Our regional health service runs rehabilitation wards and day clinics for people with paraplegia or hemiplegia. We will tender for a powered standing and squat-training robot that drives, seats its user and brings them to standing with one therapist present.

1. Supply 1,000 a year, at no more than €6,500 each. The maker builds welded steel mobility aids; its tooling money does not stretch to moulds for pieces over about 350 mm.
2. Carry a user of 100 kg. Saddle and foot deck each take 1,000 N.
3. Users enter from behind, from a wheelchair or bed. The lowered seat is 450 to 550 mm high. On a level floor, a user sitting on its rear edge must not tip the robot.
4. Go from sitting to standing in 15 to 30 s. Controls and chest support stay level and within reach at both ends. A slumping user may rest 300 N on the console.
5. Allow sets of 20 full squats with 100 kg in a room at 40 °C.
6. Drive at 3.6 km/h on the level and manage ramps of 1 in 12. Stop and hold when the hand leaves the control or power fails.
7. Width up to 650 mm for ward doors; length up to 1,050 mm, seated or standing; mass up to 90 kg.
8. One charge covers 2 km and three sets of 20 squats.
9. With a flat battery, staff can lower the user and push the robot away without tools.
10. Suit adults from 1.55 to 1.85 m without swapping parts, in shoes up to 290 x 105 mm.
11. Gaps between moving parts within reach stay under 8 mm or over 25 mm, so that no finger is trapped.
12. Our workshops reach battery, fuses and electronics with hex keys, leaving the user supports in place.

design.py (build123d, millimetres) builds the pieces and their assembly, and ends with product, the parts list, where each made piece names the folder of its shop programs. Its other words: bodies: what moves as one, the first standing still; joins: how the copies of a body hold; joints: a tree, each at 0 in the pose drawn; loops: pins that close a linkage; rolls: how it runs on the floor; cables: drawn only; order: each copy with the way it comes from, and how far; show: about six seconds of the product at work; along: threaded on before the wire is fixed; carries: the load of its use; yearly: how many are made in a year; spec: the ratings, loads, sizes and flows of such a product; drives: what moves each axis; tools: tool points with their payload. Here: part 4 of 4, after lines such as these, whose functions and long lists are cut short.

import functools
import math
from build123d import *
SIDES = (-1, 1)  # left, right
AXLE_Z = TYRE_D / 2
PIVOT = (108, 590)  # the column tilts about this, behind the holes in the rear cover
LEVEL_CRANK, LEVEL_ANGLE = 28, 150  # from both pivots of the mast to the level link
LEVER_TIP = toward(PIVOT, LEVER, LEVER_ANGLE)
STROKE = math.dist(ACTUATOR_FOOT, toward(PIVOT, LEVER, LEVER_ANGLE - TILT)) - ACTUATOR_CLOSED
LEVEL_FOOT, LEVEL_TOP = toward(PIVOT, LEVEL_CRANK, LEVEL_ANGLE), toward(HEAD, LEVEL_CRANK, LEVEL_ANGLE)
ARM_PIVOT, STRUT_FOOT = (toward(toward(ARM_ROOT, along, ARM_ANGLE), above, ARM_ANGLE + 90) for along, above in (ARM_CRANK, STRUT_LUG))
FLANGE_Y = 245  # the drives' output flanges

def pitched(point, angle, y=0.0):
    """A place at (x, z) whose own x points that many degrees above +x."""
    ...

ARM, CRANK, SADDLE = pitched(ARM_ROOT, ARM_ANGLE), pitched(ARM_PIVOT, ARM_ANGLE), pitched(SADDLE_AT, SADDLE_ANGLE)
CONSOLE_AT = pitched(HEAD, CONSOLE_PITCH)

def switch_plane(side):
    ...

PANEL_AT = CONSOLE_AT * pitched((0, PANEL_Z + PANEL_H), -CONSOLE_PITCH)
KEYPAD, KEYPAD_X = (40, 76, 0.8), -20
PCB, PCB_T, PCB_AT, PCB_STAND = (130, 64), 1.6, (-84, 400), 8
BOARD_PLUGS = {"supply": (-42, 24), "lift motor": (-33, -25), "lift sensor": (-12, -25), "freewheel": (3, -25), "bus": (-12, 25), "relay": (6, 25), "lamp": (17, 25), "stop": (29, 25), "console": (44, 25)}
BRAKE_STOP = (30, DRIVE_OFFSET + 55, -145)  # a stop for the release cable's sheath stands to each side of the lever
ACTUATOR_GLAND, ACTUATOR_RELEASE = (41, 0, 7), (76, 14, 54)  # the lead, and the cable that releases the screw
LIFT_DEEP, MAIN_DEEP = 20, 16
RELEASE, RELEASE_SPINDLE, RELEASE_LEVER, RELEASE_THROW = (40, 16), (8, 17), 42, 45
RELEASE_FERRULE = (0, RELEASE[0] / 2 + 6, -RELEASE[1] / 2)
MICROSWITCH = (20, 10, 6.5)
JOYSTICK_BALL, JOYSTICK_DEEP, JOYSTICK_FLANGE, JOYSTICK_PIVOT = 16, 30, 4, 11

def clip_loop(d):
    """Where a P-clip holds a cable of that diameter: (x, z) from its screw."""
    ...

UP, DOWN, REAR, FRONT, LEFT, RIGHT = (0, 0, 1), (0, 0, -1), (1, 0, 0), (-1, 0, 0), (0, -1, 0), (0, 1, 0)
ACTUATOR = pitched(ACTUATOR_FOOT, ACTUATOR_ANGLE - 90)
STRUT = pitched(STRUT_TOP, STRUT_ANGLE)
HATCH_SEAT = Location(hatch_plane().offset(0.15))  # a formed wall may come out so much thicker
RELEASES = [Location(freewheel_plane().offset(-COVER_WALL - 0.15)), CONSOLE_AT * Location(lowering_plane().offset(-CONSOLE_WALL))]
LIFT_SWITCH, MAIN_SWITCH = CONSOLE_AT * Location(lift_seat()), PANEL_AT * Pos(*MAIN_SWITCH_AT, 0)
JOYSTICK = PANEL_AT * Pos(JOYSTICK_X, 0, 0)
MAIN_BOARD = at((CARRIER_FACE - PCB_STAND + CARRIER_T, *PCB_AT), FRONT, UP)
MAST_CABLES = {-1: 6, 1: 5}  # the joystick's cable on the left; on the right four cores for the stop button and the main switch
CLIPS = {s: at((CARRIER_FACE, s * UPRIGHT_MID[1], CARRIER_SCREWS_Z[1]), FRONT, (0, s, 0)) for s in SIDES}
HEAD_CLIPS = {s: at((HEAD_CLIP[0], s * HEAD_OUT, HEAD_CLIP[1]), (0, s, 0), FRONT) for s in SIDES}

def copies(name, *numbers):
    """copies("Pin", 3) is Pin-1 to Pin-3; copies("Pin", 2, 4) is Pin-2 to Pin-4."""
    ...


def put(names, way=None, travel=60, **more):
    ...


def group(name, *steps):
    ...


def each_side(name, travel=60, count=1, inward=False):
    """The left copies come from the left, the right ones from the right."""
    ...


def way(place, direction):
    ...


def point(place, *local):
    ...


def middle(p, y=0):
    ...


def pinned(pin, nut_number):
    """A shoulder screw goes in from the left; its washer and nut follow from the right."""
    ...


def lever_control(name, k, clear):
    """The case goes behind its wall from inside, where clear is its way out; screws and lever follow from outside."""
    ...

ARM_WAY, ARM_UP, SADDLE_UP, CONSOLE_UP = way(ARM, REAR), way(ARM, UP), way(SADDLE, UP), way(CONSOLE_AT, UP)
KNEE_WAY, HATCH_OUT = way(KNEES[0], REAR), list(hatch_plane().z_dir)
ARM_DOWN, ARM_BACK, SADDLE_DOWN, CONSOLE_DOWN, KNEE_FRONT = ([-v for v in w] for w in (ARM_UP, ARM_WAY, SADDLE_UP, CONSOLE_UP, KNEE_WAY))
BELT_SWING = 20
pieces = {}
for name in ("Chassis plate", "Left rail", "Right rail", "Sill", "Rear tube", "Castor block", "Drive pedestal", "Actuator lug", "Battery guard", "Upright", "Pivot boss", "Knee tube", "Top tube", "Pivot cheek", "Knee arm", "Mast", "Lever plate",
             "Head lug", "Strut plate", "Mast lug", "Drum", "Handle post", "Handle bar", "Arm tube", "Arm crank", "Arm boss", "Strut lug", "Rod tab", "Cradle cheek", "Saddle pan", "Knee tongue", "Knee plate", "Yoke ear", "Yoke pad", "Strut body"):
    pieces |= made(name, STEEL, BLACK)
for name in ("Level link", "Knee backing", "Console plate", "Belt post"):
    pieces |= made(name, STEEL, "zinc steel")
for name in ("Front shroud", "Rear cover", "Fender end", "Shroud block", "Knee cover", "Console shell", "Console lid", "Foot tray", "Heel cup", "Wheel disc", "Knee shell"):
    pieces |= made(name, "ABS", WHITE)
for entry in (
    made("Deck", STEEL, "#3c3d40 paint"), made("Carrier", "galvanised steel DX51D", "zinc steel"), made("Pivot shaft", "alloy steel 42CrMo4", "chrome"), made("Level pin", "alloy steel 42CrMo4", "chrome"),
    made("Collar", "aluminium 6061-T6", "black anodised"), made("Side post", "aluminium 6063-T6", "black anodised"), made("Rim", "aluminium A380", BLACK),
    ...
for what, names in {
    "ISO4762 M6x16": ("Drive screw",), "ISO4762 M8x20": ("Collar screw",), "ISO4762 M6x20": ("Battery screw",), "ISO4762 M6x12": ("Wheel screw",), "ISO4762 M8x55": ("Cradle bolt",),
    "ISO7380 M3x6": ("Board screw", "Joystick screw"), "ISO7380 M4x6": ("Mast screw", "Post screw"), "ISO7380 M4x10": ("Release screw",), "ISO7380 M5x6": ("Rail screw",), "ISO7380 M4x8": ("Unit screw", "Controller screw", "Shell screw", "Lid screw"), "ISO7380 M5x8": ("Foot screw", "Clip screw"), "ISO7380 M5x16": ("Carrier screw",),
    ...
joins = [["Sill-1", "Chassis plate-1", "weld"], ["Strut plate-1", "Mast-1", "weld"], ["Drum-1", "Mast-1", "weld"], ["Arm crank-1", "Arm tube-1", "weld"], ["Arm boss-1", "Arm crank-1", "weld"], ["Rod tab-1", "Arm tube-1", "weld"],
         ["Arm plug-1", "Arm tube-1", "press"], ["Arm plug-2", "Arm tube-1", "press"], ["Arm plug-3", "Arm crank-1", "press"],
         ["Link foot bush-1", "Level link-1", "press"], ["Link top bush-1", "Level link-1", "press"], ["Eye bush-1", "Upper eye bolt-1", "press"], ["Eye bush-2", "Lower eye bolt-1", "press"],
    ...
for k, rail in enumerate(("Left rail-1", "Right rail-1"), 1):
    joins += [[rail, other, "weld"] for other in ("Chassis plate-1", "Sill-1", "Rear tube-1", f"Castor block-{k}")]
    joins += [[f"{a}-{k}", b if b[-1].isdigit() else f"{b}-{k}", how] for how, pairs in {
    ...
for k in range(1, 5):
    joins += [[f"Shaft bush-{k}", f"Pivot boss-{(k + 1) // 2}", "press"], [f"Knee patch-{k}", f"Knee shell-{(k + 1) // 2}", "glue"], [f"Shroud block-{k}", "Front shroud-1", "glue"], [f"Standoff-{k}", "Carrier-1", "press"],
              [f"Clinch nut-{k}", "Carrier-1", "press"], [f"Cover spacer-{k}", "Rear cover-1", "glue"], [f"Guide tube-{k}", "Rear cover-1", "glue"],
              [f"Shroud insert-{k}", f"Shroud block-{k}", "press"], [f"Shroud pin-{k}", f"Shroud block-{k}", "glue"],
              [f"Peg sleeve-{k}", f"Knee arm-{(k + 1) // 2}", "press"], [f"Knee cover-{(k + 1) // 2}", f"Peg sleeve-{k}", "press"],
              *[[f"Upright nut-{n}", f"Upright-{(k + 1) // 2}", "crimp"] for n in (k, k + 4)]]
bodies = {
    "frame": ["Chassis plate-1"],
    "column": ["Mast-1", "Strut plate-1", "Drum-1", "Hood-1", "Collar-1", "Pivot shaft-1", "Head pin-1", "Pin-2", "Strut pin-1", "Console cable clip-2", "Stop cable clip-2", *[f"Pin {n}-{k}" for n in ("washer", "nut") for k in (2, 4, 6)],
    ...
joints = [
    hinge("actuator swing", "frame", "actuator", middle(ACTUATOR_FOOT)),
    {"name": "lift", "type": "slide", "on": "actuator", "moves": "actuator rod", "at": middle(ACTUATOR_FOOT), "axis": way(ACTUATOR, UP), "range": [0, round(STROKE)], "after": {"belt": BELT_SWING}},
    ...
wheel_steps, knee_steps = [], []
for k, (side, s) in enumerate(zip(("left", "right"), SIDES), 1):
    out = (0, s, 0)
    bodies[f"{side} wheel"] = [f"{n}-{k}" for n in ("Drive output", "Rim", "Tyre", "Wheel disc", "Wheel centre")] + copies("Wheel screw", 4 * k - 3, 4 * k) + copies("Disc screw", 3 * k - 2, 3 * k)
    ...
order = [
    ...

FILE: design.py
    put("Level pin-1", LEFT, 160), put(copies("Pin clip", 2), way(pitched(PIVOT, LEVEL_ANGLE), REAR), 40),  # their mouths face the bosses' welds
    put("Hood-1", FRONT, 120), put(copies("Hood screw", 2), UP, 20),
    *each_side("Side post"), *each_side("Shaft washer"), *each_side("Shaft screw"), put("Collar-1", path=[[0, 0, 45], [-150, 0, 0]]), put(copies("Collar screw", 2), REAR, 30),
    *[group(f"handle weldment {k}", put(f"Handle post-{k}"), put(f"Handle bar-{k}", (0, s, 0))) for k, s in enumerate(SIDES, 1)],
    put("@handle weldment 1", UP, 120), put("@handle weldment 2", UP, 120), *each_side("Post bolt"), *each_side("Post screw", 20, 2), put(copies("Post plug", 2), UP), *each_side("Grip", 170),
    put("Battery-1", FRONT, 130), put(copies("Battery screw", 4), DOWN),
    group("electronics", put("Carrier-1"), put(copies("Standoff", 4) + copies("Clinch nut", 4), REAR, 20), put("Main board-1", FRONT, 30), put(copies("Board screw", 4), FRONT, 20), put(["Power relay-1", "Fuse holder-1", "Lamp module-1"], FRONT),
          put(copies("Unit screw", 4), FRONT, 20), put("Drive controller-1", FRONT), put(copies("Controller screw", 4), REAR, 20)),
    put("@electronics", path=[[-15, 0, 0], [0, 0, 35], [-160, 0, 0]]), put(["Console cable clip-1", "Stop cable clip-1"], FRONT, 20), put(copies("Carrier screw", 4), FRONT, 20),
    group("back", put("Rear cover-1"), *each_side("Fender end"), put(copies("Cover spacer", 4), FRONT), put(copies("Guide tube", 4), FRONT, 120), *lever_control("Freewheel", 0, [-80, 0, 0])),
    put("@back", path=[[270, 0, 0], [0, 0, 400]]), put(copies("Cover screw", 4), REAR),
    group("arm weldment", put("Arm tube-1"), put("Arm crank-1", ARM_UP), put("Arm boss-1", LEFT), put(copies("Strut lug", 2), ARM_UP), put("Rod tab-1", ARM_DOWN)),
    group("cradle weldment", put("Saddle pan-1"), put(copies("Cradle cheek", 2), SADDLE_DOWN), put("Rod tab-2", ARM_DOWN)),
    group("saddle", put("@cradle weldment"), put("Saddle board-1", SADDLE_UP), put(copies("Saddle screw", 4), SADDLE_UP), put(copies("Saddle nut", 4), SADDLE_DOWN, 20), put("Saddle cushion-1", SADDLE_UP)),
    group("depth rod", put("Depth rod-1"), put("Rod nut-2", ARM_BACK, 30), put("Rod nut-3", ARM_WAY, 30)),
    group("arm", put("@arm weldment"), *each_side("Arm bush"), put(copies("Cradle sleeve", 2), LEFT), put("Arm plug-1", ARM_WAY), put("Arm plug-2", ARM_BACK), put("Arm plug-3", ARM_UP), put("@depth rod", ARM_WAY, 30), put("Rod nut-1", ARM_BACK, 20),
          put("@saddle", ARM_WAY, 240), put("Rod nut-4", ARM_WAY, 20), put(copies("Cradle bolt", 2), LEFT), put(copies("Cradle nut", 2), RIGHT, 20)),
    put("@arm", REAR, 160), put("Arm pin-1", LEFT, 80), put("Arm washer-1", RIGHT, 20), put("Arm nut-1", RIGHT, 20),
    group("upper eye", put("Upper eye bolt-1"), put("Eye bush-1", LEFT), put("Strut nut-1", way(STRUT, REAR))),
    group("lower eye", put("Lower eye bolt-1"), put("Eye bush-2", LEFT), put("Strut nut-2", way(STRUT, FRONT))),
    group("strut", put("Strut body-1"), put("@upper eye", way(STRUT, FRONT)), put("@lower eye", way(STRUT, REAR))),
    put("@strut", path=[[12, 0, 45], [0, -200, 0]]), *pinned("Strut pin-1", 4), *pinned("Strut pin-2", 5),
    *knee_steps,
    put(copies("Foot tray", 2), UP, 70), put(copies("Heel cup", 2), UP, 100), put(copies("Foot screw", 8), UP, 110),
    group("plate weldment", put("Console plate-1"), put(copies("Belt post", 2), CONSOLE_DOWN)),
    group("belt anchor", put("@plate weldment"), put(["Belt loop-1", "Belt-1", "Buckle-1"], CONSOLE_DOWN), put(["Tongue loop-1", "Belt tongue-1"], CONSOLE_DOWN),
          put(copies("Belt washer", 2), CONSOLE_DOWN, 20), put(copies("Belt screw", 2), CONSOLE_DOWN)),
    group("console", put("Console shell-1"), put("Chest pad-1", way(CONSOLE_AT, REAR), 120), put("Lift switch-1", way(CONSOLE_AT, switch_plane(-1).z_dir)), put("Stop button-1", way(CONSOLE_AT, switch_plane(1).z_dir)),
          *lever_control("Lowering", 1, [0, 0, 80]), put("@belt anchor", path=[[60 * v for v in CONSOLE_UP], [250, 0, 22]]), put(copies("Shell screw", 4), CONSOLE_DOWN, 150)),
    put("@console", CONSOLE_UP, 170), put(copies("Plate screw", 4), CONSOLE_UP),
    group("lid", put("Control panel-1"), put(["Joystick base-1", "Joystick lever-1"], UP), put(copies("Joystick screw", 4), DOWN), put(["Keypad-1", "Main switch-1"], UP), put("Console lid-1", CONSOLE_DOWN)),
    put("@lid", CONSOLE_UP), put(copies("Lid screw", 6), CONSOLE_UP),
    # The shroud goes on last, and comes off first for battery, fuses, boards and actuator. It hangs on its pins while its four screws, whose heads lie in sight on the rear cover, are turned.
    *[group(f"shroud fixing {k}", put(f"Shroud block-{k}"), put([f"Shroud insert-{k}", f"Shroud pin-{k}"], REAR, 20)) for k in range(1, 5)],
    group("shroud", put("Front shroud-1"), put("Lamp lens-1", FRONT), *[put(f"@shroud fixing {k}", REAR) for k in range(1, 5)], put("Charge socket-1", HATCH_OUT), put("Hatch-1", HATCH_OUT)),
    put("@shroud", FRONT, 220), put(copies("Shroud screw", 4), REAR, 130),
]


def cable(d, colour, *stops):
    """Through points on the frame, or on the body that is named before them. It runs square into both its ends."""
    body, marks = "frame", []
    for stop in stops:
        if isinstance(stop, str):
            body = stop
        else:
            marks.append((body, Vector(stop)))
    spots = [p for _, p in marks]
    runs = [(b - a).normalized() for a, b in zip(spots, spots[1:])]
    ways = [runs[0], *[(a + b).normalized() for a, b in zip(runs, runs[1:])], runs[-1]]
    return {"d": d, "finish": f"{colour} rubber", "through": [[body, list(p), list(w)] for (body, p), w in zip(marks, ways)]}


def from_board(plug, out=24):
    return [point(MAIN_BOARD, *BOARD_PLUGS[plug], PCB_T + z) for z in (0, out)]


def up_the_mast(side):
    """From clip to clip, with a bow of slack round the column's pivot; it passes behind the console's pivot, away from the level link's pin."""
    y, (x, z) = side * 31, clip_loop(MAST_CABLES[side])
    return [*[point(CLIPS[side], x, -side * up, z) for up in (-10, 10)], (42, side * 44, 554), (28, y, 590), (48, y, 622), (76, y, 622), "column", (92, y, 650), (96, y, 700), (116, side * 32, 940),
            *[point(HEAD_CLIPS[side], x, side * up, z) for up in (-30, -10, 8)], (123, side * 36, 1040), "console"]


def release_cable(k, *stops, beside=0):
    """A Bowden cable from a lever control."""
    x, y, z = RELEASE_FERRULE
    return cable(5, "black", ("frame", "console")[k], *[point(RELEASES[k], x + beside, y + out, z) for out in (0, 10)], *stops)


def brake_stop(side, x):
    return (x, side * (FLANGE_Y + BRAKE_STOP[2]), AXLE_Z + BRAKE_STOP[1])


def behind_stop(depth, x=0):
    return point(CONSOLE_AT * Location(switch_plane(1)), x, 0, -depth)


# Rails: the 24 V 15 Ah pack (29.4 V when full) feeds everything through the fuse holder.
#   24 V switched, 42 A peak: 40 A fuse > power relay (70 A) > drive controller (34 A, 4 mm2 leads), and from the relay > 10 A fuse > lift stage on the main board (6 A, limited to 7.5 A, 1 mm2).
#   24 V logic, 0.5 A: 2 A fuse > main switch on the console > main board; 0.5 mm2. Switched off, nothing draws on the pack. On the board: a surge clamp, 5 V, 0.5 A from a 72 V converter (joystick, keypad, lift sensor) and 3.3 V (processor, Bluetooth, bus).
#   All fuses are blades in the one holder; none is soldered.
# Drive motors, their Hall sensors and brakes: one channel of the controller each (17 A, brake output 0.5 A), by one 8 mm cable each.
# Lift motor: two relays (10 A) set the way while no current flows; a MOSFET under them ramps it up in 0.3 s at 20 kHz, holds it to 7.5 A by the shunt, and shuts off after 1 s at that limit.
#   Its Hall pulses come back to the processor beside its 6 mm cable. Its end switches are inside it, and so is a thermal switch (120 C, self-resetting) in series with its motor.
#   The processor counts the motor's heat from the shunt's current, and ends a set of squats with the user seated before that switch opens.
# Joystick, keypad and lift switch: read by the joystick's electronics and sent over the bus, by the 6 mm cable in the mast.
# Stop button: its closed contact feeds the coils of the power relay and both lift relays, so two contacts in series cut the lift, the drives are cut and the brakes close.
#   The processor drops the power relay too if the lift draws current while its relays rest.
# Freewheel: its microswitch lies in series with the stop button, so with the brakes pulled off neither drives nor lift get power, whatever the processor does; the buzzer says why.
# Lamp: lit while the main switch is on. Charge socket: its plus goes through the 5 A fuse to the pack; its third pole goes on to the controller and blocks driving.
# Without power: the black lever on the right flank pulls both brakes off and stays there; the red one on the console lets the saddle sink for as long as the user holds it
# The harness is sleeved and tied to the carrier, and each lead ends in a keyed plug that fits no other socket; only the mast's four clips are drawn
cables = [
    cable(4.5, "red", (-26, 50, 207), (-24, 52, 222), (-14, 78, 268), (10, 104, 330), (12, 108, 415), (26, 102, 444), (43, 100, 446)),  # pack to fuse
    cable(4.5, "red", (48, 102, 420), (48, 102, 391)),  # fuse to relay
    cable(3, "red", (48, 86, 391), (48, 86, 420)),  # relay to the lift's fuse
    cable(4.5, "red", (45, 92, 361), (44, 90, 335), (24, 66, 262), (0, 48, 230), (-30, 26, 232), (-39, 23, 256), (-39, 23, 276)),  # relay to controller
    cable(4.5, "black", (-44, 50, 207), (-44, 48, 220), (-44, 20, 246), (-41, 12, 262), (-39, 12, 276)),  # pack to controller
    cable(2.5, "grey", (-38, 45, 207), (-38, 43, 221), (-35, 22, 248), (-34, 17, 262), (-34, 17, 276)),  # charge inhibit
    *[cable(8, "black", (-39, s * 50, 276), (-39, s * 52, 266), (-34, s * 74, 250), (-20, s * 98, 251), (-3, s * 118, 238), (0, s * 121, 226)) for s in SIDES],  # drives
    cable(4, "red", *from_board("supply", 30), (8, -70, 310), (0, -52, 236), (-18, -20, 218), (-16, 30, 216), (8, 66, 236), (22, 80, 330), (22, 84, 405), (32, 88, 428), (43, 90, 430)),  # main board to the lift's and the logic's fuses
    cable(3, "black", *from_board("supply", 22), (14, -78, 310), (0, -60, 230), (-34, -20, 214), (-50, 22, 222), (-50, 42, 220), (-50, 46, 207)),  # main board to pack
    cable(3.5, "grey", *from_board("lift sensor", 30), (12, -104, 330), (28, -74, 252), (44, -46, 212), (62, -37, 180), (100, -36, 161), (135, -28, 166), (142, -6, 191), "actuator", point(ACTUATOR, ACTUATOR_GLAND[0] + 3, 0, -8), point(ACTUATOR, *ACTUATOR_GLAND)),  # lift's Hall pulses
    cable(6, "black", *from_board("lift motor"), (6, -106, 340), (34, -70, 250), (46, -44, 216), (64, -32, 184), (98, -30, 168), (127, -25, 171), (137, -5, 190), "actuator", point(ACTUATOR, *ACTUATOR_GLAND[:2], -8), point(ACTUATOR, *ACTUATOR_GLAND)),  # lift
    cable(4, "grey", *from_board("bus"), (10, -52, 372), (4, -48, 280), (-6, -46, 236), (-32, -26, 236), (-39, -18, 258), (-39, -18, 276)),  # bus to the controller
    cable(3.5, "grey", *from_board("relay"), (8, -56, 430), (-2, -48, 468), (-24, -20, 478), (-24, 20, 478), (-2, 54, 466), (6, 76, 410), (18, 90, 378), (33, 92, 376)),  # relay coil
    cable(3, "grey", *from_board("lamp", 34), (2, -64, 390), (-2, -60, 300), (-4, -52, 268), (-22, -42, 262), (-26, -24, 262), (-15, -20, 262)),  # lamp
    cable(5, "black", point(HATCH_SEAT, 0, 0, -20), point(HATCH_SEAT, 0, 0, -30), (14, -78, 534), (-20, -50, 502), (-34, 0, 492), (-16, 52, 494), (22, 74, 492), (44, 80, 474), (48, 80, 456)),  # charge socket to its fuse
    cable(3.5, "black", (43, 78, 440), (28, 74, 436), (14, 72, 400), (8, 70, 320), (-14, 66, 252), (-32, 56, 224), (-34, 54, 207)),  # its minus and third pole on to the pack
    cable(MAST_CABLES[-1], "black", *from_board("console"), (18, -56, 466), (42, -48, 490), *up_the_mast(-1), (118, -42, 1062), (96, -42, 1072), (66, -36, 1062), (42, -20, 1060), point(JOYSTICK, 0, -10, -JOYSTICK_DEEP - 8), point(JOYSTICK, 0, -10, -JOYSTICK_DEEP)),  # joystick
    cable(MAST_CABLES[1], "grey", *from_board("stop", 34), (0, -56, 456), (-24, -28, 470), (-26, 14, 470), (4, 46, 472), (44, 47, 490), *up_the_mast(1), (146, 39, 1072), (156, 52, 1085), behind_stop(34), behind_stop(24)),  # stop button and main switch
    cable(3.5, "grey", "console", behind_stop(24, -4), behind_stop(32, -6), (144, 73, 1082), (99, 66, 1066), point(MAIN_SWITCH, 0, 3, -MAIN_DEEP - 10), point(MAIN_SWITCH, 0, 0, -MAIN_DEEP)),  # two of its cores run on to the main switch
    cable(3, "grey", *from_board("freewheel"), (12, -98, 370), (2, -74, 310), (-6, -56, 240), (-20, -22, 224), (-18, 28, 222), (6, 62, 228), (34, 78, 226), (62, 83, 230), (82, 86, 262), (98, 88, 304),
          *[point(RELEASES[0], 0, 0, -RELEASE[1] - MICROSWITCH[2] - out) for out in (8, 0)]),  # freewheel switch
    cable(3.5, "grey", "console", *[point(LIFT_SWITCH, 0, 0, -LIFT_DEEP - out) for out in (0, 6)], point(JOYSTICK, 6, -16, -24)),  # lift switch
    cable(1.5, "grey", "console", point(PANEL_AT, KEYPAD_X - 8, 0, 0), point(PANEL_AT, KEYPAD_X - 8, 0, -5), point(PANEL_AT, KEYPAD_X - 16, 0, -10), point(JOYSTICK, 17, 0, -12)),  # keypad
    release_cable(0, (100, 112, 250), (74, 102, 232), brake_stop(1, 50), brake_stop(1, BRAKE_STOP[0] + 1.5), beside=-3),  # freewheel, right brake
    release_cable(0, (134, 108, 260), (158, 70, 264), (165, 0, 286), (156, -64, 254), (128, -94, 234), brake_stop(-1, 80), brake_stop(-1, BRAKE_STOP[0] + 1.5), beside=3),  # freewheel, left brake
    *[cable(1.5, "grey", brake_stop(s, BRAKE_STOP[0] - 1.5), brake_stop(s, 5.4)) for s in SIDES],  # their inner wires
    release_cable(1, (93, 77, 1028), (93, 70, 1023), "column", (100, 36, 1003), (99, 32, 993), (100, 32, 940), (86, 32, 700), (86, 33, 648), "frame", (72, 35, 629), (31, 40, 611), (20, 40, 587), (42, 33, 540), (74, 33, 490), (112, 33, 400),
                  "actuator", (138, 35, 338), (152, 42, 308), point(ACTUATOR * Pos(*ACTUATOR_RELEASE), 0, 26, 9), *[point(ACTUATOR * Pos(*ACTUATOR_RELEASE), 0, out, 0) for out in (10, 0)]),  # emergency lowering, down the mast beside the stop button's cable
]

product = {
    "name": "Powered standing and squat-training robot",
    "yearly": 1000,
    "pieces": pieces,
    "bodies": bodies,
    "joins": joins,
    "joints": joints,
    "loops": [{"between": ["actuator rod", "column"], "at": middle(LEVER_TIP), "axis": list(RIGHT)},
              {"between": ["strut", "arm"], "at": middle(STRUT_FOOT), "axis": list(RIGHT)},
              {"between": ["level link", "console"], "at": middle(LEVEL_TOP), "axis": list(RIGHT)}],
    "drives": [{"joint": "lift", "by": ["Actuator case-1", "Actuator rod-1"], "rated": 6000, "peak": 6000, "speed": 5},
               *[{"joint": f"{side} wheel", "by": [f"Drive case-{k}", f"Drive output-{k}"], "rated": 16, "peak": 30, "speed": 450, "brake": True} for k, side in enumerate(("left", "right"), 1)]],
    "tools": [{"on": "Saddle cushion-1", "at": point(SADDLE, 170, 0, 55), "payload_kg": 100}],
    "rolls": {"along": list(FRONT), "wheels": [["left wheel", "Tyre-1"], ["right wheel", "Tyre-2"], ["left castor wheel", "Castor wheel-1"], ["right castor wheel", "Castor wheel-2"]]},
    "carries": [{"on": ["Saddle cushion-1"], "newtons": 1000}, {"on": ["Deck-1"], "newtons": 1000}],
    "cables": cables,
    "order": order,
    "show": [{"move": {"belt": BELT_SWING}, "seconds": 0.4}, {"move": {"lift": round(STROKE)}, "seconds": 2}, {"move": {"lift": 0}, "seconds": 2}, {"move": {"belt": 0, "joystick.tilt": 10}, "seconds": 0.4}, {"move": {"roll": 500}, "seconds": 1.6}],
    "spec": {"grams": 80000, "volts": 24, "watts": 620,
             "work": [{"drive": "lift", "by": "motor", "out": "saddle arm", "travel": 60, "newtons": 387000, "rated": 6000}]},  # a user of 100 kg, seated
}
